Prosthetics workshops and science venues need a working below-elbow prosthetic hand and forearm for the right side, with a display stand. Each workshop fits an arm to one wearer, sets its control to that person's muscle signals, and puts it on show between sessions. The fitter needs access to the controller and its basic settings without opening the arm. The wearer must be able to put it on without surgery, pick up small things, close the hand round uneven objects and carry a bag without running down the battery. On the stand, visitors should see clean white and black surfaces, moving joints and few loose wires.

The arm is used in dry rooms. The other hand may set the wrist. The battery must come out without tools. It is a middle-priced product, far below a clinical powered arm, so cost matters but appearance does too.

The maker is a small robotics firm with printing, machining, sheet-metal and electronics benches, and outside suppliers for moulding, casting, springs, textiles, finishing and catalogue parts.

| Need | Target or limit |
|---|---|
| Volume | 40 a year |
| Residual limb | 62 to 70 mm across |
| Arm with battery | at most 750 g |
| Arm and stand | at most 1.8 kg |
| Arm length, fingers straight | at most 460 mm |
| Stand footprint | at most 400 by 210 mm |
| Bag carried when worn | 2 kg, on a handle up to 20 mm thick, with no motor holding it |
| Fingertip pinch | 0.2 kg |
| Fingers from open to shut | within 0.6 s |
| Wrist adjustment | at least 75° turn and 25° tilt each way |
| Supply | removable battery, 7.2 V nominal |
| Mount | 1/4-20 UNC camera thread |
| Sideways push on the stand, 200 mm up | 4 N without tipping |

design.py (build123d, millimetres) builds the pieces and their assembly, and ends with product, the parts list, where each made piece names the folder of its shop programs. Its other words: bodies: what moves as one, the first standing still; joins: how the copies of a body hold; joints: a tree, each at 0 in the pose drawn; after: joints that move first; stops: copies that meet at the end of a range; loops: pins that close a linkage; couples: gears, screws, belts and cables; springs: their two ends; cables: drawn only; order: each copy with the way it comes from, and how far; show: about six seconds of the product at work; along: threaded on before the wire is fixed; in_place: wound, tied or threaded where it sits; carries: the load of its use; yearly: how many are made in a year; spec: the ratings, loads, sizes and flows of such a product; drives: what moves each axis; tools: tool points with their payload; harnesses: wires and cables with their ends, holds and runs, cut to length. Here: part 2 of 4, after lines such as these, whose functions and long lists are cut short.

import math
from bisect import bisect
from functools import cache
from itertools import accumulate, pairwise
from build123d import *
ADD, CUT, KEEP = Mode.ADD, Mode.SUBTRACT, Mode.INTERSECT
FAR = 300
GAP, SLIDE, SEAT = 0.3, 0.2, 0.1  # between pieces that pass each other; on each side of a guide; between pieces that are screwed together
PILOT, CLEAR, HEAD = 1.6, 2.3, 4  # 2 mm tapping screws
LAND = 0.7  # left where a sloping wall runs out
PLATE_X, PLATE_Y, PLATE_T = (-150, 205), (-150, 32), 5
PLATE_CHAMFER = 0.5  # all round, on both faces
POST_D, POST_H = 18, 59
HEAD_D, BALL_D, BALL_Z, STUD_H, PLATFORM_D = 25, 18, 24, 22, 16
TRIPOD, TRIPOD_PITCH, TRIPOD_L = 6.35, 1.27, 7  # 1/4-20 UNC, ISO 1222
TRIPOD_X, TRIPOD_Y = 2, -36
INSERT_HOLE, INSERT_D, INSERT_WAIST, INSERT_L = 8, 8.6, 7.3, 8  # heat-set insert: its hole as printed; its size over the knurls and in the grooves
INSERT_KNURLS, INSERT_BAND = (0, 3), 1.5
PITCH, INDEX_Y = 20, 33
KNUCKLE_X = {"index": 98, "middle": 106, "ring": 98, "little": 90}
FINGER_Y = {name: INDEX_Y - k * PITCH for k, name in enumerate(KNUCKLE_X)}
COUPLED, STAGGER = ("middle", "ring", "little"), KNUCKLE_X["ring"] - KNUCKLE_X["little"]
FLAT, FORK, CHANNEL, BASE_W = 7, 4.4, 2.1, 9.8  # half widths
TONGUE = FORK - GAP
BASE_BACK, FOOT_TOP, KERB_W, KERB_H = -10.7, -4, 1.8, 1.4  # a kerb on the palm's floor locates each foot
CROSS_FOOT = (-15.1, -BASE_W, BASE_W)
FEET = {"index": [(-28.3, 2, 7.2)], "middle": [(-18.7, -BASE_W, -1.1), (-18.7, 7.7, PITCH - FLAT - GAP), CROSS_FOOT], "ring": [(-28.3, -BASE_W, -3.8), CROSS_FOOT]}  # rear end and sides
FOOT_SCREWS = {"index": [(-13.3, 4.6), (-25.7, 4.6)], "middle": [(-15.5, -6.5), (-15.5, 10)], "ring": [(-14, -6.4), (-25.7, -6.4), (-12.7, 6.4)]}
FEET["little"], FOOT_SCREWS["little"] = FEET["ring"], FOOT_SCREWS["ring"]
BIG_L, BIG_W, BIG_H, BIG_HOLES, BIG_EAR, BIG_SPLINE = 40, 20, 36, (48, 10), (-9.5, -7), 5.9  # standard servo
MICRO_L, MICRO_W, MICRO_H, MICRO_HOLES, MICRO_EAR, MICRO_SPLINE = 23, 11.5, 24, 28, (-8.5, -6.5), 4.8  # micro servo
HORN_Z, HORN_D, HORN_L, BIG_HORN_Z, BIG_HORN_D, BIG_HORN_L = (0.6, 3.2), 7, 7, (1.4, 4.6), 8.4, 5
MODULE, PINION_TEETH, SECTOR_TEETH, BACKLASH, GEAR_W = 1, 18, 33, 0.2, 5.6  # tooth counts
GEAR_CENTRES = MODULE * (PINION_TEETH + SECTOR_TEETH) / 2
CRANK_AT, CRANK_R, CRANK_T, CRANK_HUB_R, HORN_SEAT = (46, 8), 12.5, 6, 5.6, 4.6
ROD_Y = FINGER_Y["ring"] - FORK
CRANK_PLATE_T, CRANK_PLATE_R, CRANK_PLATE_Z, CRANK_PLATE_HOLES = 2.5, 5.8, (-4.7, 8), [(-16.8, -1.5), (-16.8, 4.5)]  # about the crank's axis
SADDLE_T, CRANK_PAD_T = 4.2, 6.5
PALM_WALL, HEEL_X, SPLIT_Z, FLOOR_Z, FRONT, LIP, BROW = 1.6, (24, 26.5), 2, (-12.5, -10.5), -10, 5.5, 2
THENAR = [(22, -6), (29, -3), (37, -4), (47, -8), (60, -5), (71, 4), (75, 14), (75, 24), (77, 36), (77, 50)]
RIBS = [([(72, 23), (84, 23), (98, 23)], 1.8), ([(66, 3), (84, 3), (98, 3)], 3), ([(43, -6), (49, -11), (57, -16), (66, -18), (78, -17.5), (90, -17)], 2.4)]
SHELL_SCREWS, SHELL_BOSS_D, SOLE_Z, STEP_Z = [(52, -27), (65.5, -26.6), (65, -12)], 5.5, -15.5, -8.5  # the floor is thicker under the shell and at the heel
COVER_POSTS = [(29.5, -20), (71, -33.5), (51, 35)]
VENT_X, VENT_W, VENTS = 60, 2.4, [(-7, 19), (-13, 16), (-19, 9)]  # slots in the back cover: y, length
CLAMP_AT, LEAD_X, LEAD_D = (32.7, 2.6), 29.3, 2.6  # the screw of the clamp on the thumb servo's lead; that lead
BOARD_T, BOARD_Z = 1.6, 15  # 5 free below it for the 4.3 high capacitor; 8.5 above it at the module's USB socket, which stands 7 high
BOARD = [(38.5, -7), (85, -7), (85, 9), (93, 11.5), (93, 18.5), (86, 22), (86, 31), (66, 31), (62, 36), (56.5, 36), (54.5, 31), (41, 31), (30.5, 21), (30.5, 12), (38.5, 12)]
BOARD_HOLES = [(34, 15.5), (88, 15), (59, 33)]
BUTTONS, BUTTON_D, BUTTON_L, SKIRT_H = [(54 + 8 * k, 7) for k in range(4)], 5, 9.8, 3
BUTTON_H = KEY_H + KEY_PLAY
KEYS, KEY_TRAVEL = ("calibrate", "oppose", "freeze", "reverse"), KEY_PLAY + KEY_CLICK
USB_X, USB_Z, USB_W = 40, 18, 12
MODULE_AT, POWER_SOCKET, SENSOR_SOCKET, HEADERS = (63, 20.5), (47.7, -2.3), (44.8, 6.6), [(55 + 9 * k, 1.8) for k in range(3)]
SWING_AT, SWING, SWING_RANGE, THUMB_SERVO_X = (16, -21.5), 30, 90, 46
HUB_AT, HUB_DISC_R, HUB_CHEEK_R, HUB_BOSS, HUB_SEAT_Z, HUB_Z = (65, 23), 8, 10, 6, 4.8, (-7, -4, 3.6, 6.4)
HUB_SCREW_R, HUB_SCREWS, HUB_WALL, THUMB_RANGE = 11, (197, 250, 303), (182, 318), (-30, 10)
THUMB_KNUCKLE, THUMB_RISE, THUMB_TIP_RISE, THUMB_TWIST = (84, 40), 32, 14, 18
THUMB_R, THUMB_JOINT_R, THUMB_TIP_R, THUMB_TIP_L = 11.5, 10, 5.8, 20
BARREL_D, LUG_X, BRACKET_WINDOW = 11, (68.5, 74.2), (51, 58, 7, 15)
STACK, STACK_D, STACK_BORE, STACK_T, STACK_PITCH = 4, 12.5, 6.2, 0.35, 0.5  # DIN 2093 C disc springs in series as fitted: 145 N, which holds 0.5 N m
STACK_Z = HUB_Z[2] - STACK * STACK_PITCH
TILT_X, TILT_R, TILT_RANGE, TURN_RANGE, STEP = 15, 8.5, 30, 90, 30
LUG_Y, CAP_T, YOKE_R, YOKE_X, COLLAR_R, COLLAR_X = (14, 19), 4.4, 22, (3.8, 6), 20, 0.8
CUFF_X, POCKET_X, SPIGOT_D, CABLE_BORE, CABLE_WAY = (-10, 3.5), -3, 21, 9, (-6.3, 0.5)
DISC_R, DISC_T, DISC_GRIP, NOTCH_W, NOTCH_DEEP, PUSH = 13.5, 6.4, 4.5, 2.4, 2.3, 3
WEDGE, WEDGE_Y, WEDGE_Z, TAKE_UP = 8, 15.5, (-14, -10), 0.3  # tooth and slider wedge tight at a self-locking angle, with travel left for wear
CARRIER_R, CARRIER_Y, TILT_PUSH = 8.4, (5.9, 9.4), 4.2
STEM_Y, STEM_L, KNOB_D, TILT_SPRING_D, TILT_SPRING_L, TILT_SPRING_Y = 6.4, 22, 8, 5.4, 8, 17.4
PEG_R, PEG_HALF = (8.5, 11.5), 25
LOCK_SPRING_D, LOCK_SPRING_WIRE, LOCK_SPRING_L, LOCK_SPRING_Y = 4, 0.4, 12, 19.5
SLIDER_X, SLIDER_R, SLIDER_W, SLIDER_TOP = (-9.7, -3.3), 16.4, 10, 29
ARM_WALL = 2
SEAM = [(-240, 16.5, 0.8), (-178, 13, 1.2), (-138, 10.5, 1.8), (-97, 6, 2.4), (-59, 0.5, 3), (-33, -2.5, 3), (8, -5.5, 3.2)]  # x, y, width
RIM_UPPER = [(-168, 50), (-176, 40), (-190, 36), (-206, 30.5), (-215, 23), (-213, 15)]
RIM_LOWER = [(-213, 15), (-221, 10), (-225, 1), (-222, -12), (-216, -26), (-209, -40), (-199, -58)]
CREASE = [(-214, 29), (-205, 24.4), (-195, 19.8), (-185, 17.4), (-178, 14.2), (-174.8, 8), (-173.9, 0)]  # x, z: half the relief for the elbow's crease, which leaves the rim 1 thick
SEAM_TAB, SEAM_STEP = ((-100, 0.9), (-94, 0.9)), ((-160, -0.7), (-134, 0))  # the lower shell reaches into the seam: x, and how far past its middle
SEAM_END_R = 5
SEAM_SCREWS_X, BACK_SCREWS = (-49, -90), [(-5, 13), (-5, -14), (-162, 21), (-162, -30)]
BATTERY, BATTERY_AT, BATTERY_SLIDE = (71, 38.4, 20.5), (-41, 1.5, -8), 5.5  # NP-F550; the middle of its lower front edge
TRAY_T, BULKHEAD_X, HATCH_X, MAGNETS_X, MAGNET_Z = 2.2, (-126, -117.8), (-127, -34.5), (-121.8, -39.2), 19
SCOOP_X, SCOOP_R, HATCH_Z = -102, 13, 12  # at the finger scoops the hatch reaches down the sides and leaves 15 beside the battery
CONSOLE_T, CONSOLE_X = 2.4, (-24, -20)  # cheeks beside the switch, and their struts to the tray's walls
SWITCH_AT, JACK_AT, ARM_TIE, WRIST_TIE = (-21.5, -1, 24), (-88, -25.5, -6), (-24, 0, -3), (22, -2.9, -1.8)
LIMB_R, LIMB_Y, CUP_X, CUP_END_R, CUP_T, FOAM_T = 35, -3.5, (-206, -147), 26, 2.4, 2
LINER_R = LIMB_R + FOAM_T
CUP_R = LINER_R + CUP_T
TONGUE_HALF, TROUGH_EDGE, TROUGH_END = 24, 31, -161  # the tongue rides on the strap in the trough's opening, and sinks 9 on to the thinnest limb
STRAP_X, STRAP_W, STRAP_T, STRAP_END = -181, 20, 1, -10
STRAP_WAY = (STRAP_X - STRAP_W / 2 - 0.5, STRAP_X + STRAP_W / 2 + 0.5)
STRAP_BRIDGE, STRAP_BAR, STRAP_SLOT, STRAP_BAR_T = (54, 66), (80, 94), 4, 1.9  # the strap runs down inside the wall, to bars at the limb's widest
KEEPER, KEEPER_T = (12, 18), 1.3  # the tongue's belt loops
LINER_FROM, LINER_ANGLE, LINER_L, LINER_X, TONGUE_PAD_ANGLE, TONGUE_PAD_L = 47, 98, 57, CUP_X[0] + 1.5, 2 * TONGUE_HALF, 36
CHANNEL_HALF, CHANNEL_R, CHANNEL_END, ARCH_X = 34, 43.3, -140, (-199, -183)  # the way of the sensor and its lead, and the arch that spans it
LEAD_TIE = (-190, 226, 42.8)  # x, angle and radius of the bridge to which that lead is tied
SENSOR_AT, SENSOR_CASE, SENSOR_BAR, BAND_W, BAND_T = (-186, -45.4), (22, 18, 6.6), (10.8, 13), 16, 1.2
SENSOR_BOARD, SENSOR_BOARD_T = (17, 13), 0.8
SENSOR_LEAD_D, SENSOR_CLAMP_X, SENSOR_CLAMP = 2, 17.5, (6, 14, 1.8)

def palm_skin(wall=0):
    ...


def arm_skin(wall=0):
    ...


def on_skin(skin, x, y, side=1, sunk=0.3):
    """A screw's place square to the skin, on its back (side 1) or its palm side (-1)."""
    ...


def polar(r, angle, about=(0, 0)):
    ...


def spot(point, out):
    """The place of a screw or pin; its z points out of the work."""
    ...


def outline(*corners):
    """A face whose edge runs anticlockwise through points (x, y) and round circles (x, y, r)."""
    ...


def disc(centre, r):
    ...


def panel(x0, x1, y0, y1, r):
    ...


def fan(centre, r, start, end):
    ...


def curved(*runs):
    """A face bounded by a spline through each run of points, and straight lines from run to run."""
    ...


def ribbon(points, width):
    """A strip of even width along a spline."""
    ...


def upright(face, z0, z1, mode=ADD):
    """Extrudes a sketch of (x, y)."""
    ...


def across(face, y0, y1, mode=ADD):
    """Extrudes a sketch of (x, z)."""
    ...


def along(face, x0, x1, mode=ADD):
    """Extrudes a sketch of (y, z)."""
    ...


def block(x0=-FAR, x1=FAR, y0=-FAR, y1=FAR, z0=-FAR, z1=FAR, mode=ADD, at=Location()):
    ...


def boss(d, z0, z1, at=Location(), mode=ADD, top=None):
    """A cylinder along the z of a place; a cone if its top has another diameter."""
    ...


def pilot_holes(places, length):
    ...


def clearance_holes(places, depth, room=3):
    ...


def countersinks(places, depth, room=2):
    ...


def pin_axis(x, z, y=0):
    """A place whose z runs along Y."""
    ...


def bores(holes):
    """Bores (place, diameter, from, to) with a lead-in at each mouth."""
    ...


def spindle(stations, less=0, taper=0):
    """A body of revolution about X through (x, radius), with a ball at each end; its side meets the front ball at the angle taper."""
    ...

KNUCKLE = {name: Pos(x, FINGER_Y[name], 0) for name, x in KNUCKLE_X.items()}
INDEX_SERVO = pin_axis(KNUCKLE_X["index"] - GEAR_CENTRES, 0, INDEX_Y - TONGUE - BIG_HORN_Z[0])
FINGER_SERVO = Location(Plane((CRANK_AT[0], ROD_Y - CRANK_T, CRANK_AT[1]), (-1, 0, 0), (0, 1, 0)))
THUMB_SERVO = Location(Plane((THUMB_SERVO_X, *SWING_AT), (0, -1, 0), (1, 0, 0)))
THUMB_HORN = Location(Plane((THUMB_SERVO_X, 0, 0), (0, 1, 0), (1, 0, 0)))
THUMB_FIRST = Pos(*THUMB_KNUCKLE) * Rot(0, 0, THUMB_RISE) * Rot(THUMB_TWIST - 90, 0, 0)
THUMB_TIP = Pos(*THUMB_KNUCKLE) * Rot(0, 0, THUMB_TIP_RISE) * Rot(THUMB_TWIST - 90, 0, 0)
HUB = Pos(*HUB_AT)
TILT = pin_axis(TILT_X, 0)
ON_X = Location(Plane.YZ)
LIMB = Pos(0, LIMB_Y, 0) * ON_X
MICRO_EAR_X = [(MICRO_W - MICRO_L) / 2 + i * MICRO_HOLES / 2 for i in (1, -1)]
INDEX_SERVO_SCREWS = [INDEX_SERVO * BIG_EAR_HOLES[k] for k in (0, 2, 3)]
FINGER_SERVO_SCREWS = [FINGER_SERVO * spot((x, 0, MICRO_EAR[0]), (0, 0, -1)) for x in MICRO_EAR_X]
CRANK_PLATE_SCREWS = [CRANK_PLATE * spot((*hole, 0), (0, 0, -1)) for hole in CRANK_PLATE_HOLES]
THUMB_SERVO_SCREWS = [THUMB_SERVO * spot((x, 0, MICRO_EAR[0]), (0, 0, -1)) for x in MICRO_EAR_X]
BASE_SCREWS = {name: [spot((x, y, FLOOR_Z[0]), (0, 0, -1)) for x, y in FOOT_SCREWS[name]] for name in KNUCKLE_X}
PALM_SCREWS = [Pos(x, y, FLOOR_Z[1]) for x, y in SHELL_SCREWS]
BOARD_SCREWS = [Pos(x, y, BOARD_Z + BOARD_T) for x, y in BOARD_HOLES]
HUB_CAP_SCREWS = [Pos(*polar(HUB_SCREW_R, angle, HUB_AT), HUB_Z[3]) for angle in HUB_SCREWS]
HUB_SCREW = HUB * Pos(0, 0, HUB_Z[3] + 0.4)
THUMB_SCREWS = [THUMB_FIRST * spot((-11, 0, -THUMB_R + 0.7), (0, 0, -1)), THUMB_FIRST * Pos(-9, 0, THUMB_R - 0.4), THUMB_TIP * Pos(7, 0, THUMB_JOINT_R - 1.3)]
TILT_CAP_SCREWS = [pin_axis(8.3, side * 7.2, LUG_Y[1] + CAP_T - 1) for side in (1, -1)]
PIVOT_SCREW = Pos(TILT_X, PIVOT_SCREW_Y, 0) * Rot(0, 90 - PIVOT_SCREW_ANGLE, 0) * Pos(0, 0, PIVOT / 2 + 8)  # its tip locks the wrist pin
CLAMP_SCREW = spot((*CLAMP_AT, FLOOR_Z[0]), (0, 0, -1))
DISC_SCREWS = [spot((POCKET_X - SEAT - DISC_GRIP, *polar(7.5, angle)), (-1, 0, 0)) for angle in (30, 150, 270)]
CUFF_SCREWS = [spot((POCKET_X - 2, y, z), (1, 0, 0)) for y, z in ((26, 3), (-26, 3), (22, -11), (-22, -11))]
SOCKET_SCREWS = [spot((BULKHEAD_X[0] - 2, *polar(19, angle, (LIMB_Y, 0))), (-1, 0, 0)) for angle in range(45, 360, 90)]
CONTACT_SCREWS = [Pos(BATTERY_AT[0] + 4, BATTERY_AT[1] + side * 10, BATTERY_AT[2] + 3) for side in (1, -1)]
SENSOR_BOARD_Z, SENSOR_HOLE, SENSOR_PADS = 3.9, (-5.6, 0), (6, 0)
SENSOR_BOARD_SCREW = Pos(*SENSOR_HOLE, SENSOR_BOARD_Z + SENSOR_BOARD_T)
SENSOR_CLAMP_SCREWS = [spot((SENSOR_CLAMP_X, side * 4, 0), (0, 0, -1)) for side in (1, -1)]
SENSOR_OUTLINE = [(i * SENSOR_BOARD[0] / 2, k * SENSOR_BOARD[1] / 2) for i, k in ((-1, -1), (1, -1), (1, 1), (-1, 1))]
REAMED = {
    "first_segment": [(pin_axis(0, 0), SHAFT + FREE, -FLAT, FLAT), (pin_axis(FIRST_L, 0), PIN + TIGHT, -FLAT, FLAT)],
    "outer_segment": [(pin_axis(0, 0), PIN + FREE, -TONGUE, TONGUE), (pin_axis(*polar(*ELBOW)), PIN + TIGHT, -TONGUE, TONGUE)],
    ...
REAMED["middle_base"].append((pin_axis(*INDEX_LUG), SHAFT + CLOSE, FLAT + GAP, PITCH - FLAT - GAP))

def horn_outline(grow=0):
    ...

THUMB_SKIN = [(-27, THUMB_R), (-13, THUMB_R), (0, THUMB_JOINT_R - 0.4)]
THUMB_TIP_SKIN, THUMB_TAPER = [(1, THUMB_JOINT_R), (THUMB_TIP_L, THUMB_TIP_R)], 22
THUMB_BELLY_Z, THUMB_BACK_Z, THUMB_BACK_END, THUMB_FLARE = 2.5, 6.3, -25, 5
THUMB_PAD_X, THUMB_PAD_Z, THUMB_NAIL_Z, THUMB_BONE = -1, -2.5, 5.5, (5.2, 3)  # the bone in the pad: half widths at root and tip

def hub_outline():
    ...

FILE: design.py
def make_thumb_bracket():
    x0, x1 = THUMB_SERVO_X + HORN_Z[0], LUG_X[0] - GAP
    with BuildPart() as bracket:
        upright(outline((x0, 0), (x1, 0), (x1, 6.5), (73.5, 12), HUB_AT, (54, 23), (x0, 17)), HUB_Z[0], HUB_Z[2])
        chamfer(bracket.edges().filter_by(Axis.X).group_by(Axis.Y)[0].sort_by(Axis.Z)[0], 3)
        upright(hub_outline(), HUB_Z[0], HUB_Z[2])
        boss(BARREL_D, x0, x1, ON_X)
        upright(panel(*BRACKET_WINDOW, 1), HUB_Z[0], HUB_Z[2], CUT)
        # The thumb's room; the ends of the wall that is left are its stops
        upright(disc(HUB_AT, HUB_DISC_R + GAP) + fan(HUB_AT, 20, HUB_WALL[1] - 360, HUB_WALL[0]), HUB_Z[1], 10, CUT)
        boss(HUB_BOSS, HUB_Z[1], HUB_SEAT_Z - 0.5, HUB)
        boss(HUB_BOSS, HUB_SEAT_Z - 0.5, HUB_SEAT_Z, HUB, top=HUB_BOSS - 1)
        along(horn_outline(SEAT), x0, THUMB_SERVO_X + HORN_Z[1], CUT)
        clearance_holes([THUMB_HORN * Pos(0, 0, HORN_SEAT)], 3, 30)
        bores(REAMED["thumb_bracket"])
        pilot_holes(HUB_CAP_SCREWS, 14)
        pilot_holes([HUB_SCREW], 10)
    return bracket.part


def make_thumb_cap():
    with BuildPart() as cap:
        upright(hub_outline(), *HUB_Z[2:])
        boss(15, HUB_Z[3], HUB_Z[3] + 0.8, HUB, top=13.4)
        boss(8, 0, 3, HUB_SCREW, CUT)
        boss(HUB_BOSS + GAP, HUB_Z[2], HUB_SEAT_Z, HUB, CUT)
        countersinks([*HUB_CAP_SCREWS, HUB_SCREW], 4)
    return cap.part


def thumb_zones(grow=0):
    """What belly cover, back cover, pad and nail take of the thumb."""
    with BuildPart() as belly:
        across(outline((-11, -9, 7 + grow), (3, -17), (3, THUMB_BELLY_Z + grow), (-11, THUMB_BELLY_Z - 6, 6 + grow)), -15, 15)
        block(THUMB_PAD_X - SEAT + 2 * grow, mode=CUT, at=THUMB_FIRST.inverse() * THUMB_TIP)
        along(panel(grow - 7.5, 7.5 - grow, -7, 20, 6), -30, 5, CUT)  # it straddles the core's spine
    with BuildPart() as back:
        block(x1=-3.5 + grow, z0=THUMB_BACK_Z)
    with BuildPart() as pad:
        block(THUMB_PAD_X - grow)
        upright(outline((-3, THUMB_BONE[0]), (-3, -THUMB_BONE[0]), (THUMB_TIP_L, 0, THUMB_BONE[1])), THUMB_PAD_Z, FAR, CUT)
    with BuildPart() as nail:
        across(outline((-3 - grow, THUMB_NAIL_Z + 1), (12, THUMB_NAIL_Z), (30, 1.5), (30, 15), (-3 - grow, 15)), -15, 15)
    return THUMB_FIRST * belly.part, THUMB_FIRST * back.part, THUMB_TIP * pad.part, THUMB_TIP * nail.part


def clear_of_hub(z0=-20):
    upright(disc(HUB_AT, HUB_CHEEK_R + GAP) + fan(HUB_AT, 30, HUB_WALL[0] - THUMB_RANGE[1] - 12, HUB_WALL[1] - THUMB_RANGE[0] + 3), z0, 20, CUT)
    along(outline((0, 8.4), (30, 8.4), (36, 14), (0, 14)), 40, 100, CUT)  # it passes the palm's edge


def make_thumb_core():
    with BuildPart() as core:
        add([THUMB_FIRST * spindle(THUMB_SKIN), THUMB_TIP * spindle(THUMB_TIP_SKIN, taper=THUMB_TAPER)])
        for zone in thumb_zones(SEAT):
            add(zone, mode=CUT)
        block(x1=THUMB_BACK_END, mode=CUT, at=THUMB_FIRST)
        clear_of_hub()
        lug = fan(HUB_AT, HUB_CHEEK_R, HUB_WALL[1] - 360 - THUMB_RANGE[0], HUB_WALL[0] - THUMB_RANGE[1])
        upright(disc(HUB_AT, HUB_DISC_R) + lug + fan(HUB_AT, HUB_CHEEK_R + 1, THUMB_RISE, 110), HUB_Z[1], HUB_Z[2] - 2 * GAP)
        boss(STACK_D + 2 * GAP, STACK_Z, HUB_Z[2], HUB, CUT)
        bores(REAMED["thumb_core"])
        pilot_holes(THUMB_SCREWS[::2], 8)
        pilot_holes(THUMB_SCREWS[1:2], 10)
    return core.part


def make_thumb_belly():
    with BuildPart() as cover:
        add(THUMB_FIRST * spindle(THUMB_SKIN))
        add(thumb_zones()[0], mode=KEEP)
        clear_of_hub(HUB_Z[0] - GAP)
        countersinks(THUMB_SCREWS[:1], 6)
    return cover.part


def make_thumb_back():
    with BuildPart() as cover:
        add(THUMB_FIRST * Rot(0, THUMB_FLARE, 0) * spindle(THUMB_SKIN))
        add(thumb_zones()[1], mode=KEEP)
        block(x1=THUMB_BACK_END, mode=CUT, at=THUMB_FIRST)
        upright(disc(HUB_AT, HUB_CHEEK_R + 1.4), -20, 20, CUT)
        countersinks(THUMB_SCREWS[1:2], 6)
    return cover.part


def make_thumb_nail():
    with BuildPart() as nail:
        add(THUMB_TIP * spindle(THUMB_TIP_SKIN, taper=THUMB_TAPER))
        add(thumb_zones()[3], mode=KEEP)
        add(thumb_zones(GAP)[1], mode=CUT)
        countersinks(THUMB_SCREWS[2:], 6)
    return nail.part


def make_thumb_pad():
    """It wraps the bone's belly, sides and end, up to the nail."""
    _, _, rubber, _ = thumb_zones()
    *_, nail = thumb_zones(SEAT)
    with BuildPart() as pad:
        add(spindle(THUMB_TIP_SKIN, taper=THUMB_TAPER))
        add(THUMB_TIP.inverse() * rubber, mode=KEEP)
        add(THUMB_TIP.inverse() * nail, mode=CUT)
    return pad.part


# ---------------------------------------------------------------- palm
def knuckle_line(ahead, inset=0):
    """All that lies behind the stepped line of the knuckles, moved ahead by so much."""
    points = [(0, -60)]
    for name in ("little", "ring", "middle", "index"):
        x, y = KNUCKLE_X[name] + ahead, FINGER_Y[name]
        low, high = y - PITCH / 2 + (-inset if name == "index" else inset), y + PITCH / 2 + (-inset if name == "middle" else inset)
        points += [(x, -60 if name == "little" else low), (x, 60 if name == "index" else high)]
    return outline(*points, (0, 60))


def thenar(grow=0):
    """The open bay at the thumb's root."""
    line = Edge.make_spline([Vector(*p) for p in THENAR])
    edge = [tuple(line @ (k / 20) + (line % (k / 20)).cross(Vector(0, 0, grow)))[:2] for k in range(21)]
    return curved(edge, [(10, edge[-1][1])], [(10, edge[0][1])])


def cover_screws():
    return [Pos(x, y, on_skin(palm_skin, x, y).position.Z - 2.5) for x, y in COVER_POSTS]


def tie_bar(top, floor, at=Location()):
    """A bridge along X for a cable tie."""
    x, y, z = top
    block(x - 3.5, x + 3.5, y - 1.2, y + 1.2, floor, z, at=at)
    block(x - 1.8, x + 1.8, y - 1.2, y + 1.2, floor, z - 1.8, CUT, at)


def usb_window():
    """The way of a micro USB plug to the controller module"""
    y = MODULE_AT[1]
    along(panel(y - USB_W / 2, y + USB_W / 2, USB_Z, 40, 1.5), HEEL_X[0], USB_X, CUT)


def gear_room():
    """The index sector dips through the floor and the shell's edge."""
    for x, teeth in ((0, SECTOR_TEETH), (-GEAR_CENTRES, PINION_TEETH)):
        boss(MODULE * (teeth + 2) + 2 * GAP, -TONGUE - GAP, GEAR_W - TONGUE + GAP + SEAT, KNUCKLE["index"] * pin_axis(x, 0), CUT)


def palm_section(x, wall):
    return palm_skin(wall).split(Plane.YZ.offset(x)).faces().sort_by(Axis.X)[0]


def blunt_heel():
    """Cuts the feather edge off a cover where it meets the heel wall."""
    extrude(palm_section(HEEL_X[0] + LAND, PALM_WALL), 1, (-1, 0, 0), mode=CUT)


def heel_wall():
    """Its blank: the skin slopes the rim to suit the covers, and leaves a land at the inner face."""
    x0, x1 = HEEL_X
    extrude(Pos(LAND, 0, 0) * palm_section(x1 - LAND, PALM_WALL + SLIDE), x1 - x0, (-1, 0, 0))


def palm_front():
    """The room of the palm shell: it rounds off behind each knuckle."""
    with BuildPart() as room:
        for name, x in KNUCKLE_X.items():
            y, front = FINGER_Y[name], x + FRONT
            profile = outline((HEEL_X[0], -30), (front - 20, -30), (front - 5, FLOOR_Z[0] - 1, 5), (front, FLOOR_Z[1] - GAP), (front - 1, FLOOR_Z[1] - GAP), (front - 1, SPLIT_Z - SEAT), (HEEL_X[0], SPLIT_Z - SEAT))
            across(profile, y - PITCH * (1.5 if name == "little" else 0.5), y + PITCH * (1.5 if name == "index" else 0.5))
    return room.part


def panel_ties(grow):
    """Cuts the room of the sunken ties that join the palm shell's panels across the ribs"""
    for a, b in pairwise(KNUCKLE_X):
        x, y = min(KNUCKLE_X[a], KNUCKLE_X[b]) + FRONT, FINGER_Y[a] - PITCH / 2
        block(x - LIP - grow, x + grow, y - 4, y + 4, -30 if grow else FLOOR_Z[0] - 3.6, FLOOR_Z[0], CUT)


def foot_kerbs():
    """Pockets on the floor, open toward the fingers, that the bases' feet slide into."""
    with BuildPart() as kerbs:
        for name, feet in FEET.items():
            for rear, y0, y1 in feet:
                block(rear - KERB_W, BASE_BACK, y0 - KERB_W, min(y1 + KERB_W, PITCH - FLAT - GAP), FLOOR_Z[1], FLOOR_Z[1] + KERB_H, at=KNUCKLE[name])
        for name, feet in FEET.items():
            back = CROSS_FOOT[0] if CROSS_FOOT in feet else BASE_BACK
            block(back - SEAT, y0=-BASE_W - SEAT, y1=BASE_W + SLIDE + SEAT, mode=CUT, at=KNUCKLE[name])
            for rear, y0, y1 in feet:
                block(rear - SEAT, y0=y0 - SEAT, y1=y1 + SEAT, mode=CUT, at=KNUCKLE[name])
        block(x1=BIG_W / 2 + GAP, z0=-BIG_H - GAP, z1=GAP, mode=CUT, at=INDEX_SERVO)
    return kerbs.part


def drive_mounts():
    """The finger servo's saddle, and the pad on the heel wall to which the crank plate is screwed"""
    (x, z), (low, high) = CRANK_AT, CRANK_PLATE_Z
    with BuildPart() as mounts:
        block(MICRO_EAR_X[1] - 2.3, MICRO_EAR_X[0] + 2.3, FLOOR_Z[0] - z, 3.5, MICRO_EAR[1], MICRO_EAR[1] + SADDLE_T, at=FINGER_SERVO)
        block(MICRO_W / 2 - MICRO_L - SLIDE, MICRO_W / 2 + SLIDE, -MICRO_W / 2 - SLIDE, mode=CUT, at=FINGER_SERVO)
        block(-HORN_L, HORN_D / 2, -HORN_L - 2, mode=CUT, at=FINGER_SERVO)  # the horn passes here as the servo goes in
        across(outline((HEEL_X[0], z + low), (x - CRANK_R, z + low), (x - 7, z + 3.5), (x - 7, z + high), (HEEL_X[0], z + high)), ROD_Y + SLIDE - CRANK_PAD_T, ROD_Y + SLIDE)
    return mounts.part


def make_palm_frame():
    inner = PALM_WALL + 0.2
    with BuildPart() as bay:  # the black side wall and floor of the thumb's bay
        add(palm_skin())
        upright(thenar(-0.2), FLOOR_Z[0], SPLIT_Z - SEAT, KEEP)
        add(palm_skin(PALM_WALL) & Solid.make_box(200, 200, 50, Plane((HEEL_X[1], -100, FLOOR_Z[1]))), mode=CUT)
    with BuildPart() as deck:  # floor, heel wall, and the rim of the bay under the palm shell
        upright(knuckle_line(FRONT), *FLOOR_Z)
        upright(knuckle_line(FRONT - LIP - GAP, 3 + GAP), SOLE_Z, FLOOR_Z[0])
        for x, y in SHELL_SCREWS:
            boss(SHELL_BOSS_D + 2 * GAP, SOLE_Z, FLOOR_Z[0], Pos(x, y), CUT)
        x, y = FOOT_SCREWS["ring"][1]
        block(x, x + HEAD, y - HEAD / 2, y, SOLE_Z, FLOOR_Z[0], CUT, KNUCKLE["ring"])  # this screw's way opens into the sole's edge
        block(0, CLAMP_AT[0] + 2.3, z0=FLOOR_Z[1], z1=STEP_Z)
        heel_wall()
        block(-STAGGER + FRONT, FRONT, 0, PITCH - FLAT - GAP, *FLOOR_Z, at=KNUCKLE["middle"])
        add([foot_kerbs(), drive_mounts()])
        upright(thenar(), -30, FLOOR_Z[0], CUT)
        # Posts of the back cover: on the heel wall, over the little finger's foot, and in the thumb's bay
        heel, little, thumb = (place.position for place in cover_screws())
        block(HEEL_X[0], heel.X + 2.5, heel.Y - 2.5, heel.Y + 2.5, heel.Z - 10, heel.Z - 2)
        foot = FINGER_Y["little"] + FEET["little"][0][2] + GAP
        along(outline((foot, FLOOR_Z[1]), (foot + 8, FLOOR_Z[1]), (little.Y + 2.5, 8), (little.Y + 2.5, little.Z - 2), (little.Y - 2.5, little.Z - 2), (little.Y - 2.5, 2), (foot, FOOT_TOP + GAP)),
              little.X - 2.5, little.X + 2.5)
        upright(panel(thumb.X - 4.5, thumb.X + 2.5, thumb.Y - 2.5, thumb.Y + 9, 1.5), FLOOR_Z[1], thumb.Z - 2)
        upright(thenar(1.4) - thenar(-0.2), -30, FLOOR_Z[0] + 1)
        add(palm_skin(inner), mode=KEEP)
    with BuildPart() as ribs:  # they show between the panels of the palm shell
        for line, width in RIBS:
            upright(ribbon(line, width), -30, FLOOR_Z[0] + 1)
        add(palm_front(), mode=KEEP)
        panel_ties(GAP)
        x, y = FOOT_SCREWS["middle"][1]
        block(x - HEAD, x, y - HEAD / 2, y + HEAD / 2, mode=CUT, at=KNUCKLE["middle"])  # this screw's way opens into the tie's room
        upright(thenar(0.4), -40, 0, CUT)
        add(palm_skin(0.2), mode=KEEP)
    with BuildPart() as frame:
        add([deck.part, bay.part, ribs.part])
        block(x1=HEEL_X[0], mode=CUT)
        # Wrist barrel, with the cable way and the pocket of the tilt lock
        x, z = polar(7, 90 - TILT_RANGE, polar(TILT_X - YOKE_X[1], 180 - TILT_RANGE, (TILT_X, 0)))  # the corners that stop the tilt
        across(outline((TILT_X, 0, TILT_R), (x, -z), (HEEL_X[0] + 1, -z), (HEEL_X[0] + 1, z), (x, z)), GAP - LUG_Y[0], LUG_Y[0] - GAP)
        across(outline((4, -9), (TILT_X, -7), (HEEL_X[1] + 1, -7), (HEEL_X[1] + 1, 9), (TILT_X, 6), (4, 9)), *CABLE_WAY, CUT)
        tie_bar(WRIST_TIE, -7)
        across(outline((0, 0, CARRIER_R + GAP), (TILT_X, 0, CARRIER_R + GAP)), CARRIER_Y[0] - TILT_PUSH, CARRIER_Y[1], CUT)
        gear_room()
        # Posts and saddles of the index and thumb servos
        for x0 in (BIG_W / 2 + GAP, BIG_W / 2 - BIG_L - 7):
            block(x0, x0 + 6.7, -8, -FLOOR_Z[0] - 1, BIG_EAR[0] - 6, BIG_EAR[0], at=INDEX_SERVO)
        for x0 in (-24, 2):
            block(x0, x0 + 3, BIG_W / 2, -FLOOR_Z[0] - 1, 2 - BIG_H, -2, at=INDEX_SERVO)
        for x in MICRO_EAR_X:
            block(x - 2.3, x + 2.3, SWING_AT[1] - FLOOR_Z[1] - 0.5, 3.5, MICRO_EAR[1], MICRO_EAR[1] + 6, at=THUMB_SERVO)
        for x, y in BOARD_HOLES:
            boss(4.4 if x > INDEX_SERVO.position.X else 5, FLOOR_Z[1], BOARD_Z, Pos(x, y))
        x, _, z = INDEX_SERVO_SCREWS[-1].position
        across(outline((31, -6, HEAD / 2 + SLIDE), (x, z, HEAD / 2 + SLIDE)), 25, 42, CUT)  # the thumb servo's lead enters here, and the driver of an index servo's screw
        usb_window()
        # The thumb's second pivot
        along(outline((*SWING_AT, 4.8), (SWING_AT[0] + 6, FLOOR_Z[0] + 1), (SWING_AT[0] - 6, FLOOR_Z[0] + 1)), *LUG_X)
        bores(REAMED["palm_frame"])
        pilot_holes([*INDEX_SERVO_SCREWS, *FINGER_SERVO_SCREWS, *THUMB_SERVO_SCREWS, *cover_screws()], 8)
        pilot_holes(CRANK_PLATE_SCREWS, CRANK_PLATE_T + CRANK_PAD_T)
        countersinks([KNUCKLE[name] * place for name in KNUCKLE_X for place in BASE_SCREWS[name]], 2, 10)
        countersinks([CLAMP_SCREW], STEP_Z - FLOOR_Z[0])
        countersinks([PIVOT_SCREW], 1)
        pilot_holes([PIVOT_SCREW], 8)
        clearance_holes(PALM_SCREWS, 2)
        pilot_holes(BOARD_SCREWS, 6)
    return frame.part


def make_palm_shell():
    with BuildPart() as room:
        upright(knuckle_line(FRONT - LIP, 3), -40, 0)
        block(z0=FLOOR_Z[0] - SEAT)
        for x, y in SHELL_SCREWS:
            boss(SHELL_BOSS_D, -40, FLOOR_Z[0], Pos(x, y), CUT)
        add(palm_skin(PALM_WALL), mode=KEEP)
    with BuildPart() as grooves:
        for line, width in RIBS:
            upright(ribbon(line, width + 2 * SLIDE), -40, FLOOR_Z[0])
        panel_ties(0)
    with BuildPart() as shell:
        add(palm_front())
        add(palm_skin(), mode=KEEP)
        add(room.part, mode=CUT)
        upright(thenar(), -40, 10, CUT)
        add(grooves.part, mode=CUT)
        gear_room()
        blunt_heel()
        pilot_holes(PALM_SCREWS, 6)
    return shell.part


def make_lead_clamp():
    """It lies against the heel wall and grips the thumb servo's lead, which is open to a pull from outside"""
    x, y = CLAMP_AT
    with BuildPart() as clamp:
        upright(panel(HEEL_X[1] + SEAT, x + 2.3, y - 2.5, y + 2.5, 0.5), STEP_Z, STEP_Z + 5)
        across(outline((LEAD_X, STEP_Z - 2, LEAD_D / 2), (LEAD_X, STEP_Z + LEAD_D / 2 - SEAT, LEAD_D / 2)), y - 3, y + 3, CUT)
        pilot_holes([CLAMP_SCREW], 9)
    return clamp.part


def make_back_cover():
    brow = [(KNUCKLE_X["little"] - 12, -46), *((KNUCKLE_X[name] + BROW, FINGER_Y[name]) for name in ("little", "ring", "middle", "index")), (KNUCKLE_X["index"] - 10, 50)]
    with BuildPart() as room:
        add(palm_skin(PALM_WALL))
        for place in cover_screws():
            boss(7, -2, 20, place, CUT)
        for x, y in BUTTONS:
            boss(BUTTON_D + 2.6, BOARD_Z + BOARD_T + BUTTON_H + SKIRT_H, 40, Pos(x, y), CUT)
    with BuildPart() as cover:
        upright(curved(brow, [(HEEL_X[0], 50)], [(HEEL_X[0], -46)]), SPLIT_Z + SEAT, 40)
        add(palm_skin(), mode=KEEP)
        add(room.part, mode=CUT)
        for x, y in BUTTONS:
            boss(BUTTON_D + 0.5, 0, 40, Pos(x, y), CUT)
        for y, length in VENTS:
            upright(outline((VENT_X, y, VENT_W / 2), (VENT_X + length - VENT_W, y, VENT_W / 2)), 10, 40, CUT)
        block(MICRO_W / 2 - MICRO_L - GAP, MICRO_W / 2 + GAP, y1=MICRO_W / 2 + GAP, z0=-MICRO_H - SLIDE, z1=0, mode=CUT, at=FINGER_SERVO)  # room for the finger servo's corners
        usb_window()
        blunt_heel()
        clearance_holes(cover_screws(), 3, 12)
    return cover.part


# ---------------------------------------------------------------- wrist
def wedge(half, top, bottom, above=0):
    """A sketch of (y, z) that is 2 half wide at top and widens downward; its flanks run on so far above."""
    slope = math.tan(math.radians(WEDGE))
    low, high = half + (top - bottom) * slope, half - above * slope
    return outline((-low, bottom), (low, bottom), (high, top + above), (-high, top + above))


def lug_outline():
    return outline((TILT_X, 0, TILT_R), (YOKE_X[0], 10.8), (YOKE_X[0], -10.8))


def make_wrist_yoke():
    end = POCKET_X - SEAT
    with BuildPart() as yoke:
        boss(2 * YOKE_R, *YOKE_X, ON_X)
        boss(2 * COLLAR_R, COLLAR_X, YOKE_X[0], ON_X)
        boss(SPIGOT_D, end + 0.5, YOKE_X[0], ON_X)
        boss(SPIGOT_D - 1, end, end + 0.5, ON_X, top=SPIGOT_D)
        across(lug_outline(), *LUG_Y)
        across(lug_outline(), -LUG_Y[1], -LUG_Y[0])
        boss(TILT_SPRING_D + 2 * SLIDE, TILT_SPRING_Y, LUG_Y[1], TILT, CUT)
        block(y0=LUG_Y[1], mode=CUT)
        bores([(ON_X, CABLE_BORE, end, YOKE_X[1])])
        bores(REAMED["wrist_yoke"])
        block(end, end + 2, -2.1, 2.1, 6, 12, CUT)  # keyway for the index disc
        pilot_holes(DISC_SCREWS, 10)
        pilot_holes(TILT_CAP_SCREWS, 9)
    return yoke.part


def make_pin_carrier():
    """It lies in the palm's barrel; its dowels reach through the barrel's end into the yoke until the button pushes it in."""
    with BuildPart() as carrier:
        boss(2 * CARRIER_R, *CARRIER_Y, TILT)
        bores(REAMED["pin_carrier"])
    return carrier.part


def make_tilt_button():
    with BuildPart() as button:
        boss(KNOB_D, LUG_Y[1] + TILT_PUSH + SEAT, STEM_Y + STEM_L)
        fillet(button.edges().sort_by(Axis.Z)[-1], 1)
        boss(TILT_SPRING_D + 2 * SLIDE, 0, TILT_SPRING_Y + TILT_SPRING_L, mode=CUT)
        bores(REAMED["tilt_button"])
    return button.part


def make_tilt_cap():
    with BuildPart() as cap:
        across(lug_outline(), LUG_Y[1], LUG_Y[1] + CAP_T)
        bores([(TILT, KNOB_D + 2 * GAP, LUG_Y[1], LUG_Y[1] + CAP_T)])
        countersinks(TILT_CAP_SCREWS, CAP_T)
    return cap.part

def make_index_disc():
    x1 = POCKET_X - SEAT
    with BuildPart() as plate:
        boss(2 * DISC_R, x1 - DISC_T, x1, ON_X)
        block(x1, x1 + 1.8, -2, 2, 6.2, 10)
        for angle in range(-TURN_RANGE, TURN_RANGE + 1, STEP):
            along(Rot(0, 0, angle) * wedge(NOTCH_W / 2, NOTCH_DEEP - DISC_R, -DISC_R - 1, TAKE_UP), x1 - DISC_T, x1, CUT)
        bores([(ON_X, CABLE_BORE, x1 - DISC_T, x1)])
        countersinks(DISC_SCREWS, DISC_GRIP)
        along(fan((0, 0), PEG_R[1], 90 - PEG_HALF, 90 + PEG_HALF) - disc((0, 0), PEG_R[0]), CUFF_X[0] - 2.5, x1 - DISC_T)  # this stop keeps the wires from winding up
    return plate.part


def make_lock_slider():
    with BuildPart() as slider:
        along(outline((0, 0, SLIDER_R), (0, PUSH, SLIDER_R)), *SLIDER_X)
        block(*SLIDER_X, -LOCK_SPRING_Y - 2.2, LOCK_SPRING_Y + 2.2, LOCK_SPRING_L / 2, LOCK_SPRING_L / 2 + 3)
        along(wedge(WEDGE_Y, WEDGE_Z[1], WEDGE_Z[0]), *SLIDER_X)
        along(panel(-SLIDER_W / 2, SLIDER_W / 2, 10, SLIDER_TOP, 2), *SLIDER_X)
        along(outline((0, 0, DISC_R + GAP), (0, PUSH, DISC_R + GAP)), *SLIDER_X, CUT)
        along(wedge(NOTCH_W / 2, NOTCH_DEEP - DISC_R, -DISC_R - 1), *SLIDER_X)
    return slider.part


def seam_at(x):
    """The middle of the seam."""
    k = bisect([row[0] for row in SEAM], x)
    (x0, y0, _), (x1, y1, _) = SEAM[k - 1:k + 1]
    return y0 + (y1 - y0) * (x - x0) / (x1 - x0)


def seam_edge(side, grow=0):
    return [(x, y + side * (width / 2 + grow)) for x, y, width in SEAM]


def seam_strip(grow):
    return curved(seam_edge(-1, grow), seam_edge(1, grow)[::-1])


def seam_tab(ends, grow=0):
    (x0, reach0), (x1, reach1) = ends
    return outline((x0 - grow, seam_at(x0) - 3), (x1 + grow, seam_at(x1) - 3), (x1 + grow, seam_at(x1) + reach1 + grow), (x0 - grow, seam_at(x0) + reach0 + grow))


def seam_screws():
    return [on_skin(arm_skin, x, seam_at(x), -1, 0.6) for x in SEAM_SCREWS_X]


def back_screws():
    return [on_skin(arm_skin, x, y) for x, y in BACK_SCREWS]


TRIPOD_AT = spot((TRIPOD_X, TRIPOD_Y, 0), (0, -1, 0))


def printed_cuff():
    """The cuff before its insert is melted in."""
    with BuildPart() as face:
        add(arm_skin(0.8))
        block(0.2, CUFF_X[1], mode=KEEP)
        chamfer(face.faces().sort_by(Axis.X)[-1].edges(), 1.5)
    with BuildPart() as cuff:
        add(arm_skin(ARM_WALL + SEAT))
        block(CUFF_X[0], 1, mode=KEEP)
        add(face.part)
        boss(PLATFORM_D + 4, -11, 0, TRIPOD_AT, top=PLATFORM_D)
        boss(INSERT_HOLE, -INSERT_L - 1, 0, TRIPOD_AT, CUT)
        boss(2 * (COLLAR_R + GAP), COLLAR_X - SEAT, CUFF_X[1], ON_X, CUT)
        bores([(ON_X, SPIGOT_D + 2 * SEAT, POCKET_X, COLLAR_X - SEAT)])
        # The slider's pocket, its springs' seats and the way of its button
        along(outline((0, -PUSH + GAP, SLIDER_R + GAP), (0, PUSH, SLIDER_R + GAP)), CUFF_X[0], POCKET_X, CUT)
        along(wedge(WEDGE_Y, WEDGE_Z[1], WEDGE_Z[0] - PUSH, TAKE_UP), CUFF_X[0], POCKET_X, CUT)
        block(CUFF_X[0], POCKET_X, -LOCK_SPRING_Y - 2.5, LOCK_SPRING_Y + 2.5, -LOCK_SPRING_L / 2, LOCK_SPRING_L / 2 + 3 + TAKE_UP, CUT)
        block(CUFF_X[0], POCKET_X, -SLIDER_W / 2 - GAP, SLIDER_W / 2 + GAP, 0, mode=CUT)
        clearance_holes(CUFF_SCREWS, 6, 20)
        pilot_holes(back_screws()[:2], 6)
    return cuff.part


def make_wrist_cuff():
    with BuildPart() as cuff:
        add(printed_cuff())
        for z in INSERT_KNURLS:  # what each knurl melts runs into the groove behind it
            boss(INSERT_D, -z - 2 * INSERT_BAND, -z - INSERT_BAND, TRIPOD_AT)
            boss(INSERT_WAIST, -z - 2 * INSERT_BAND, -z, TRIPOD_AT, CUT)
            boss(INSERT_D, -z - INSERT_BAND, -z, TRIPOD_AT, CUT)
    return cuff.part


# ---------------------------------------------------------------- forearm
def hatch_outline(grow=0):
    """It flares toward the finger scoops."""
    y, half, r = BATTERY_AT[1], BATTERY[1] / 2 + 1.5, 6
    front, flare, wide = HATCH_X[1] - r, SCOOP_X + SCOOP_R, 42 + grow
    return outline((HATCH_X[0] - grow, y - wide), (flare, y - wide), (front, y - half + r, r + grow), (front, y + half - r, r + grow), (flare, y + wide), (HATCH_X[0] - grow, y + wide))


def switch_pad(grow=0):
    return panel(HATCH_X[1] + GAP - 9 * grow, CUFF_X[0] + 9 * grow, SWITCH_AT[1] - 7 - grow, SWITCH_AT[1] + 7 + grow, 1)


def forearm_shell(side):
    """The shell on the thumb's side (1) or the little finger's (-1)."""
    screw = seam_screws()[side < 0]
    x, y, z = screw.position
    edge = seam_at(0) + side * SEAM[-1][2] / 2
    with BuildPart() as shell:
        upright(curved(RIM_UPPER, RIM_LOWER, [(0, -58)], [(0, 50)]) & curved(seam_edge(side), [(8, side * 70)], [(-240, side * 70)]), -60, 60)
        upright(outline((1, edge - side * 2), (1, edge + side * 6), (-5, edge + side * 6), (-5, edge - side * 2)) - disc((-5.2, edge + side * 5.8), 5.5), -60, 60, CUT)
        if side < 0:
            upright(seam_tab(SEAM_TAB) + seam_tab(SEAM_STEP), -60, 0)
        else:
            rear, low = RIM_UPPER[-2][0], seam_at(RIM_UPPER[-2][0] + SEAM_END_R) + SEAM[0][2] / 2
            upright(fan((rear + SEAM_END_R, low + SEAM_END_R), 2 * SEAM_END_R, 170, 270) - disc((rear + SEAM_END_R, low + SEAM_END_R), SEAM_END_R), -60, 60, CUT)
        add(arm_skin(), mode=KEEP)
        add(arm_skin(ARM_WALL), mode=CUT)
        if side > 0:
            across(curved(CREASE + [(u, -v) for u, v in CREASE[-2::-1]]), 0, 60, CUT)
        upright(hatch_outline(GAP), HATCH_Z - GAP, 60, CUT)
        upright(switch_pad(GAP), 0, 60, CUT)
        block(SLIDER_X[0] - 0.5, 1, -SLIDER_W / 2 - 0.5, SLIDER_W / 2 + 0.5, 0, mode=CUT)
        boss(PLATFORM_D + 5.5, -13, 0, TRIPOD_AT, CUT, top=PLATFORM_D + 0.6)
        # A tab that reaches under the seam to its screw
        near, far = sorted((y - side * 3, y + side * 9))
        block(x - 3, x + 3, near, far, z + 3.2, z + 8.5)
        near, far = sorted((y + side * 4.6, y + side * 9))
        block(x - 3, x + 3, near, far, z + 1, z + 4)
        for place in seam_screws():
            boss(6, -2.5, 3, place, CUT)
        pilot_holes([screw], 9)
        countersinks(back_screws()[side < 0::2], 3)
    return shell.part


def make_upper_shell():
    return forearm_shell(1)


def make_lower_shell():
    return forearm_shell(-1)


def make_main_board():
    with BuildPart() as board:
        upright(outline(*BOARD), 0, BOARD_T)
        fillet(board.edges().filter_by(Axis.Z), 1)
        with Locations(*BOARD_HOLES):
            Hole(1.1)
    return board.part


def make_sensor_board():
    with BuildPart() as board:
        upright(outline(*SENSOR_OUTLINE), 0, SENSOR_BOARD_T)
        fillet(board.edges().filter_by(Axis.Z), 1)
        with Locations(SENSOR_HOLE):
            Hole(1.1)
    return board.part


def seam_rail(x0, x1, z1):
    """The black strip that backs the seam, and its bead between the shells."""
    with BuildPart() as bead:
        upright(seam_strip(-0.2), -60, z1)
        upright(seam_tab(SEAM_TAB, GAP), -60, z1, CUT)
        block(SEAM_STEP[1][0] + GAP, x1, mode=KEEP)
        add(arm_skin(0.5), mode=KEEP)
    with BuildPart() as rail:
        upright(curved(seam_edge(-1, 0.3), seam_edge(1, 2.5)[::-1]), -60, z1)
        block(x0, x1, mode=KEEP)
        add(arm_skin(ARM_WALL + 0.2), mode=KEEP)
        add(bead.part)
    return rail.part


def cup(grow=0, mode=ADD):
    """The socket's outside."""
    boss(2 * (CUP_R + grow), *CUP_X, LIMB, mode)
    boss(2 * (CUP_R + grow), CUP_X[1], BULKHEAD_X[0], LIMB, mode, top=2 * (CUP_END_R + grow))


def make_forearm_frame():
    _, middle, floor = BATTERY_AT
    y0, y1 = (middle + side * (BATTERY[1] / 2 + GAP) for side in (-1, 1))
    plate = CUFF_X[0] - 2.5
    with BuildPart() as keel:
        add(seam_rail(CUP_X[1] - 8, CUFF_X[0], floor - 1))
        cup(2 * GAP + SEAT, CUT)
        for x0, x1 in ((-114, -100), (-80, -59)):
            across(panel(x0, x1, -21, floor - 3.5, 3), -30, 30, CUT)
        for place in seam_screws():
            x, y, z = place.position
            boss(5.6, -2.8, 0, place)
            block(x - 3.2, x + 3.2, z0=z + 3.1, z1=z + 8.8, mode=CUT)
    with BuildPart() as frame:
        block(plate, CUFF_X[0])
        block(*BULKHEAD_X, -4.5, 4.5, 0, MAGNET_Z)
        for place in SOCKET_SCREWS:
            boss(5.2, BULKHEAD_X[0] - BULKHEAD_X[1] - 2, -2, place)
        block(BULKHEAD_X[0], BULKHEAD_X[0] + 2, z0=-30, z1=MAGNET_Z)
        add(arm_skin(ARM_WALL + SEAT), mode=KEEP)
        # Battery tray, the bridge over its contacts, and the switch's console
        block(BULKHEAD_X[0], plate, y0 - TRAY_T, y1 + TRAY_T, floor - TRAY_T, 5)
        block(BULKHEAD_X[1], plate, y0, y1, floor, mode=CUT)
        across(disc((SCOOP_X, floor + SCOOP_R + 2), SCOOP_R), y0 - TRAY_T, y1 + TRAY_T, CUT)  # finger scoops
        across(panel(-38, -24, floor + 4, 20, 4), y0 - TRAY_T, y0, CUT)  # the sensor wires' way
        block(MAGNETS_X[1] - 3.8, SWITCH_AT[0] - 8, -6, 4, MAGNET_Z - 5, MAGNET_Z)
        block(HATCH_X[1] + GAP, SWITCH_AT[0] - 8, -6, 3, MAGNET_Z, SWITCH_AT[2])
        upright(switch_pad(), SWITCH_AT[2] - 2, SWITCH_AT[2])
        upright(switch_pad() - panel(SWITCH_AT[0] - 8, plate, SWITCH_AT[1] - 7 + CONSOLE_T, SWITCH_AT[1] + 7 - CONSOLE_T, 0.5), MAGNET_Z - 5, SWITCH_AT[2])
        for wall, cheek in ((y0 - TRAY_T / 2, SWITCH_AT[1] - 7), (y1 + TRAY_T / 2, SWITCH_AT[1] + 7)):
            along(outline((wall, 4, 2), (cheek, MAGNET_Z - 3, 2)), *CONSOLE_X)
        block(-6.85, 6.85, -4.35, 4.35, -5, mode=CUT, at=Pos(*SWITCH_AT))
        add(keel.part)
        block(-2, 0, -5, y0 - JACK_AT[1], -5, 5, at=Pos(*JACK_AT))
        boss(6.2, -3, 1, Pos(*JACK_AT) * ON_X, CUT)
        along(panel(-45, y0 - TRAY_T, -11, 6, 2), *BULKHEAD_X, CUT)  # the sensor's plug passes here
        tie_bar(ARM_TIE, floor)
        for place in CUFF_SCREWS:
            boss(5.2, -12, CUFF_X[0] - place.position.X - 1, place)
        for place in CONTACT_SCREWS:
            boss(5.2, -10, -4, place)
        for x in MAGNETS_X:
            boss(6 + GAP, -3, 0, Pos(x, 0, MAGNET_Z), CUT)
        bores([(ON_X, CABLE_BORE, plate, CUFF_X[0])])
        swept = TURN_RANGE + PEG_HALF
        along(fan((0, 0), PEG_R[1] + GAP, 90 - swept, 90 + swept) - disc((0, 0), PEG_R[0] - GAP), plate, CUFF_X[0], CUT)
        pilot_holes(CUFF_SCREWS, 10)
        pilot_holes([*SOCKET_SCREWS, *CONTACT_SCREWS], 8)
        countersinks(seam_screws(), 4)
    return frame.part


def make_battery_hatch():
    rear = BATTERY_AT[0] - BATTERY[0] - 2 * GAP
    with BuildPart() as room:
        add(arm_skin(ARM_WALL))
        for x in MAGNETS_X:
            boss(7.8, MAGNET_Z, 60, Pos(x, 0), CUT)
        # A rib keeps the battery on its pins, another in its tray
        block(rear - 2, rear, -12, 14, 4, mode=CUT)
        block(BULKHEAD_X[1] + 0.2, rear, 0, 2, 4, mode=CUT)
        block(rear, BATTERY_AT[0] - 10, 0, 2, BATTERY_AT[2] + BATTERY[2] + 2 * GAP, mode=CUT)
    with BuildPart() as hatch:
        upright(hatch_outline(), HATCH_Z, 60)
        block(BULKHEAD_X[1], rear + 1, -15, 15, 2, HATCH_Z)
        add(arm_skin(), mode=KEEP)
        add(room.part, mode=CUT)
        upright(panel(HATCH_X[0] - 4, HATCH_X[0] + 2.5, 6, 15, 2), 0, 60, CUT)  # nail notch
        for x in MAGNETS_X:
            boss(6 + GAP, 0, 3, Pos(x, 0, MAGNET_Z), CUT)
    return hatch.part


def about_limb(r0, r1, start, end):
    """A sketch of (y, z): part of a ring about the limb."""
    return fan((LIMB_Y, 0), r1, start, end) - disc((LIMB_Y, 0), r0)


END_PAD_R = CUP_END_R - CUP_T


def both_sides(r0, r1, start, end):
    """That part of a ring, and its mirror image."""
    return about_limb(r0, r1, start, end) + about_limb(r0, r1, -end, -start)


def round_limb(angle):
    """A place on the limb's axis whose z points out at this angle."""
    return Pos(0, LIMB_Y, 0) * Rot(angle - 90, 0, 0)


def make_socket():
    """A stiff trough. With 40 N on its strap the tongue presses on the thinnest limb with 85 N and the trough with 110, against 26 N of arm and bag."""
    end, (tie_x, tie_angle, tie_r) = BULKHEAD_X[0], LEAD_TIE
    with BuildPart() as ledges:  # the upper shell's edges lie on them
        block(CUP_X[0], CUP_X[1] - 10, seam_at(CUP_X[0]), seam_at(CUP_X[0]) + 3)
        add(arm_skin(ARM_WALL + SLIDE), mode=KEEP)
    with BuildPart() as socket:
        cup()
        add(ledges.part)
        for place in back_screws()[2:]:
            boss(6.4, -7, -ARM_WALL - SEAT, place)
        along(about_limb(LINER_R + 1, CHANNEL_R + 2, 176 - CHANNEL_HALF, 184 + CHANNEL_HALF), *ARCH_X)
        boss(2 * LINER_R, *CUP_X, LIMB, CUT)
        boss(2 * LINER_R, CUP_X[1], end - 2, LIMB, CUT, top=2 * (END_PAD_R + 0.4))
        boss(2 * LINER_R + CUP_T, CUP_X[0], CUP_X[0] + 1.5, LIMB, CUT, top=2 * LINER_R)  # the mouth flares
        # The tongue's opening, and the strap's way: under a bridge and round a bar on each side
        along(about_limb(LIMB_R, CUP_R + 1, -TROUGH_EDGE, TROUGH_EDGE), CUP_X[0], TROUGH_END, CUT)
        for angles in ((TROUGH_EDGE - 1, STRAP_BRIDGE[0]), (STRAP_BRIDGE[1], STRAP_BAR[0]), (STRAP_BAR[1], STRAP_BAR[1] + STRAP_SLOT)):
            along(both_sides(LIMB_R, CUP_R + 1, *angles), *STRAP_WAY, CUT)
        along(both_sides(LINER_R + STRAP_BAR_T, CUP_R + 1, STRAP_BAR[0] - 1, STRAP_BAR[1] + 1), *STRAP_WAY, CUT)
        # The sensor's channel
        along(fan((LIMB_Y, 0), CHANNEL_R, 180 - CHANNEL_HALF, 180 + CHANNEL_HALF), CUP_X[0], CHANNEL_END, CUT)
        tie_bar((tie_x, 0, tie_r), CUP_R - SLIDE, round_limb(tie_angle))
        countersinks(SOCKET_SCREWS, 2)
        pilot_holes(back_screws()[2:], 7)
    return socket.part


def make_tongue():
    """It slides on the strap by two belt loops, so that it stays in the middle and lies flat on any limb."""
    roof = CUP_R + 2 * STRAP_T + SLIDE
    with BuildPart() as tongue:
        along(both_sides(LINER_R + 1, roof + KEEPER_T, *KEEPER), STRAP_WAY[0] - 2, STRAP_WAY[1] + 2)
        along(about_limb(LINER_R, roof, -TONGUE_HALF, TONGUE_HALF), *STRAP_WAY, CUT)
        along(about_limb(LINER_R, CUP_R, -TONGUE_HALF, TONGUE_HALF), STRAP_X - TONGUE_PAD_L / 2, STRAP_X + TONGUE_PAD_L / 2)
    return tongue.part


def lining(y0, y1, start, end, mode=ADD):
    """Revolves a foam strip about Y."""
    revolve(Rot(0, -start, 0) * (Plane.YZ * outline((y0, -LINER_R), (y1, -LINER_R), (y1, -LIMB_R), (y0, -LIMB_R))), Axis((0, 0, 0), (0, -1, 0)), end - start, mode=mode)


def lining_place(x, end, side=1):
    """The place of a foam strip that ends at this angle, or of its mirror image (side -1)."""
    return Pos(x, LIMB_Y, 0) * Rot(90 + side * end, 0, 0) * Rot(0, 0, -90 * side)


LINER_NOTCH = (STRAP_WAY[0] - LINER_X, STRAP_WAY[1] - LINER_X, LINER_FROM + LINER_ANGLE - STRAP_BAR[1] - STRAP_SLOT)  # the strap's way: its sides, and the angle at which it starts


def make_liner():
    with BuildPart() as foam:
        lining(0, LINER_L, 0, LINER_ANGLE)
        lining(*LINER_NOTCH, LINER_ANGLE, CUT)
    return foam.part


def make_liner_mirrored():
    with BuildPart() as foam:
        mirror(make_liner(), Plane.XZ)
    return foam.part


def make_tongue_pad():
    with BuildPart() as foam:
        lining(0, TONGUE_PAD_L, 0, TONGUE_PAD_ANGLE)
    return foam.part


def make_end_pad():
    with BuildPart() as pad:
        boss(2 * END_PAD_R, 0, FOAM_T)
    return pad.part


SENSOR_PANEL = (-SENSOR_CASE[0] / 2, SENSOR_CASE[0] / 2, -SENSOR_CASE[1] / 2, SENSOR_CASE[1] / 2, 3)
SENSOR_WINDOW_R, SENSOR_FOAM_T, SENSOR_BAR_T = 4, 2, 2


def sensor_clamp_outline(rear):
    length, width, _ = SENSOR_CLAMP
    return panel(rear, SENSOR_CLAMP_X + length / 2, -width / 2, width / 2, 2)


def sensor_lead_groove():
    """It is a little narrower than the lead's jacket."""
    boss(SENSOR_LEAD_D - SLIDE, SENSOR_PADS[0], FAR, Pos(0, 0, SENSOR_CLAMP[2]) * ON_X, CUT)


def make_sensor_case():
    x, y = (size / 2 + GAP for size in SENSOR_BOARD)
    top, slot = SENSOR_CASE[2], BAND_W / 2 + 0.5
    with BuildPart() as case:
        # A bar on each side takes an end of the band
        upright(panel(*SENSOR_PANEL[:2], -SENSOR_BAR[1], SENSOR_BAR[1], 2) - panel(-slot, slot, -SENSOR_BAR[0], SENSOR_BAR[0], 0.5), top - SENSOR_BAR_T, top)
        upright(panel(*SENSOR_PANEL), 0, top)
        upright(sensor_clamp_outline(0), SENSOR_CLAMP[2], top)  # the tail to which the lead is clamped
        upright(panel(-x, x, -y, y, 1), 0.8, top, CUT)
        block(-x, SENSOR_HOLE[0] + 2.5, -y, y, 0.5, SENSOR_BOARD_Z)
        block(SENSOR_PADS[0] - 1, SENSOR_CLAMP_X - SENSOR_CLAMP[0] / 2, -4.5, 4.5, z1=SENSOR_BOARD_Z, mode=CUT)  # the cores' way out
        sensor_lead_groove()
        pilot_holes(SENSOR_CLAMP_SCREWS, 5)
        boss(4, -0.6, 0, Pos(*SENSOR_HOLE), top=6)
        pilot_holes([SENSOR_BOARD_SCREW], 5)
    return case.part


def make_sensor_clamp():
    with BuildPart() as clamp:
        upright(sensor_clamp_outline(SENSOR_CLAMP_X - SENSOR_CLAMP[0] / 2), 0, SENSOR_CLAMP[2])
        sensor_lead_groove()
        countersinks(SENSOR_CLAMP_SCREWS, SENSOR_CLAMP[2])
    return clamp.part


def make_sensor_foam():
    with BuildPart() as foam:
        upright(panel(*SENSOR_PANEL), 0, SENSOR_FOAM_T)
        Hole(SENSOR_WINDOW_R)
    return foam.part


def make_button_cap():
    with BuildPart() as cap:
        boss(BUTTON_D, 0, BUTTON_L)
        fillet(cap.edges().sort_by(Axis.Z)[-1], 1)
        # The skirt keeps the cap under the cover, and stays off the board when the switch has clicked
        boss(BUTTON_D + 2.6, KEY_TRAVEL + 2 * GAP - BUTTON_H, SKIRT_H)
        boss(BUTTON_D + 0.9, -BUTTON_H, 0, mode=CUT)
    return cap.part


# ---------------------------------------------------------------- stand
POST_THREAD, POST_THREAD_L, POST_DRILL, POST_DRILL_L, RELIEF_D, RELIEF_W, POST_CHAMFER, PLATE_R, SINK_D = 5, 13, 4.2, 17, 4.6, 2, 0.5, 3, 11.2


def make_base_plate():
    with BuildPart() as plate:
        upright(panel(*PLATE_X, *PLATE_Y, PLATE_R), 0, PLATE_T)
        chamfer(plate.faces().filter_by(Axis.Z).edges(), PLATE_CHAMFER)
        with Locations(Rot(180, 0, 0)):
            CounterSinkHole((POST_THREAD + 0.5) / 2, SINK_D / 2, counter_sink_angle=90)
    return plate.part


def make_post():
    with BuildPart() as post:
        boss(POST_D, 0, POST_H)
        chamfer(post.edges().filter_by(GeomType.CIRCLE), POST_CHAMFER)
        boss(RELIEF_D, POST_H, POST_H + RELIEF_W)
        boss(TRIPOD, POST_H + RELIEF_W, POST_H + TRIPOD_L)
        chamfer(post.edges().sort_by(Axis.Z)[-1], 0.8)
        boss(POST_THREAD, 0, POST_THREAD_L, mode=CUT)
        boss(POST_DRILL, 0, POST_DRILL_L, mode=CUT)
    return post.part
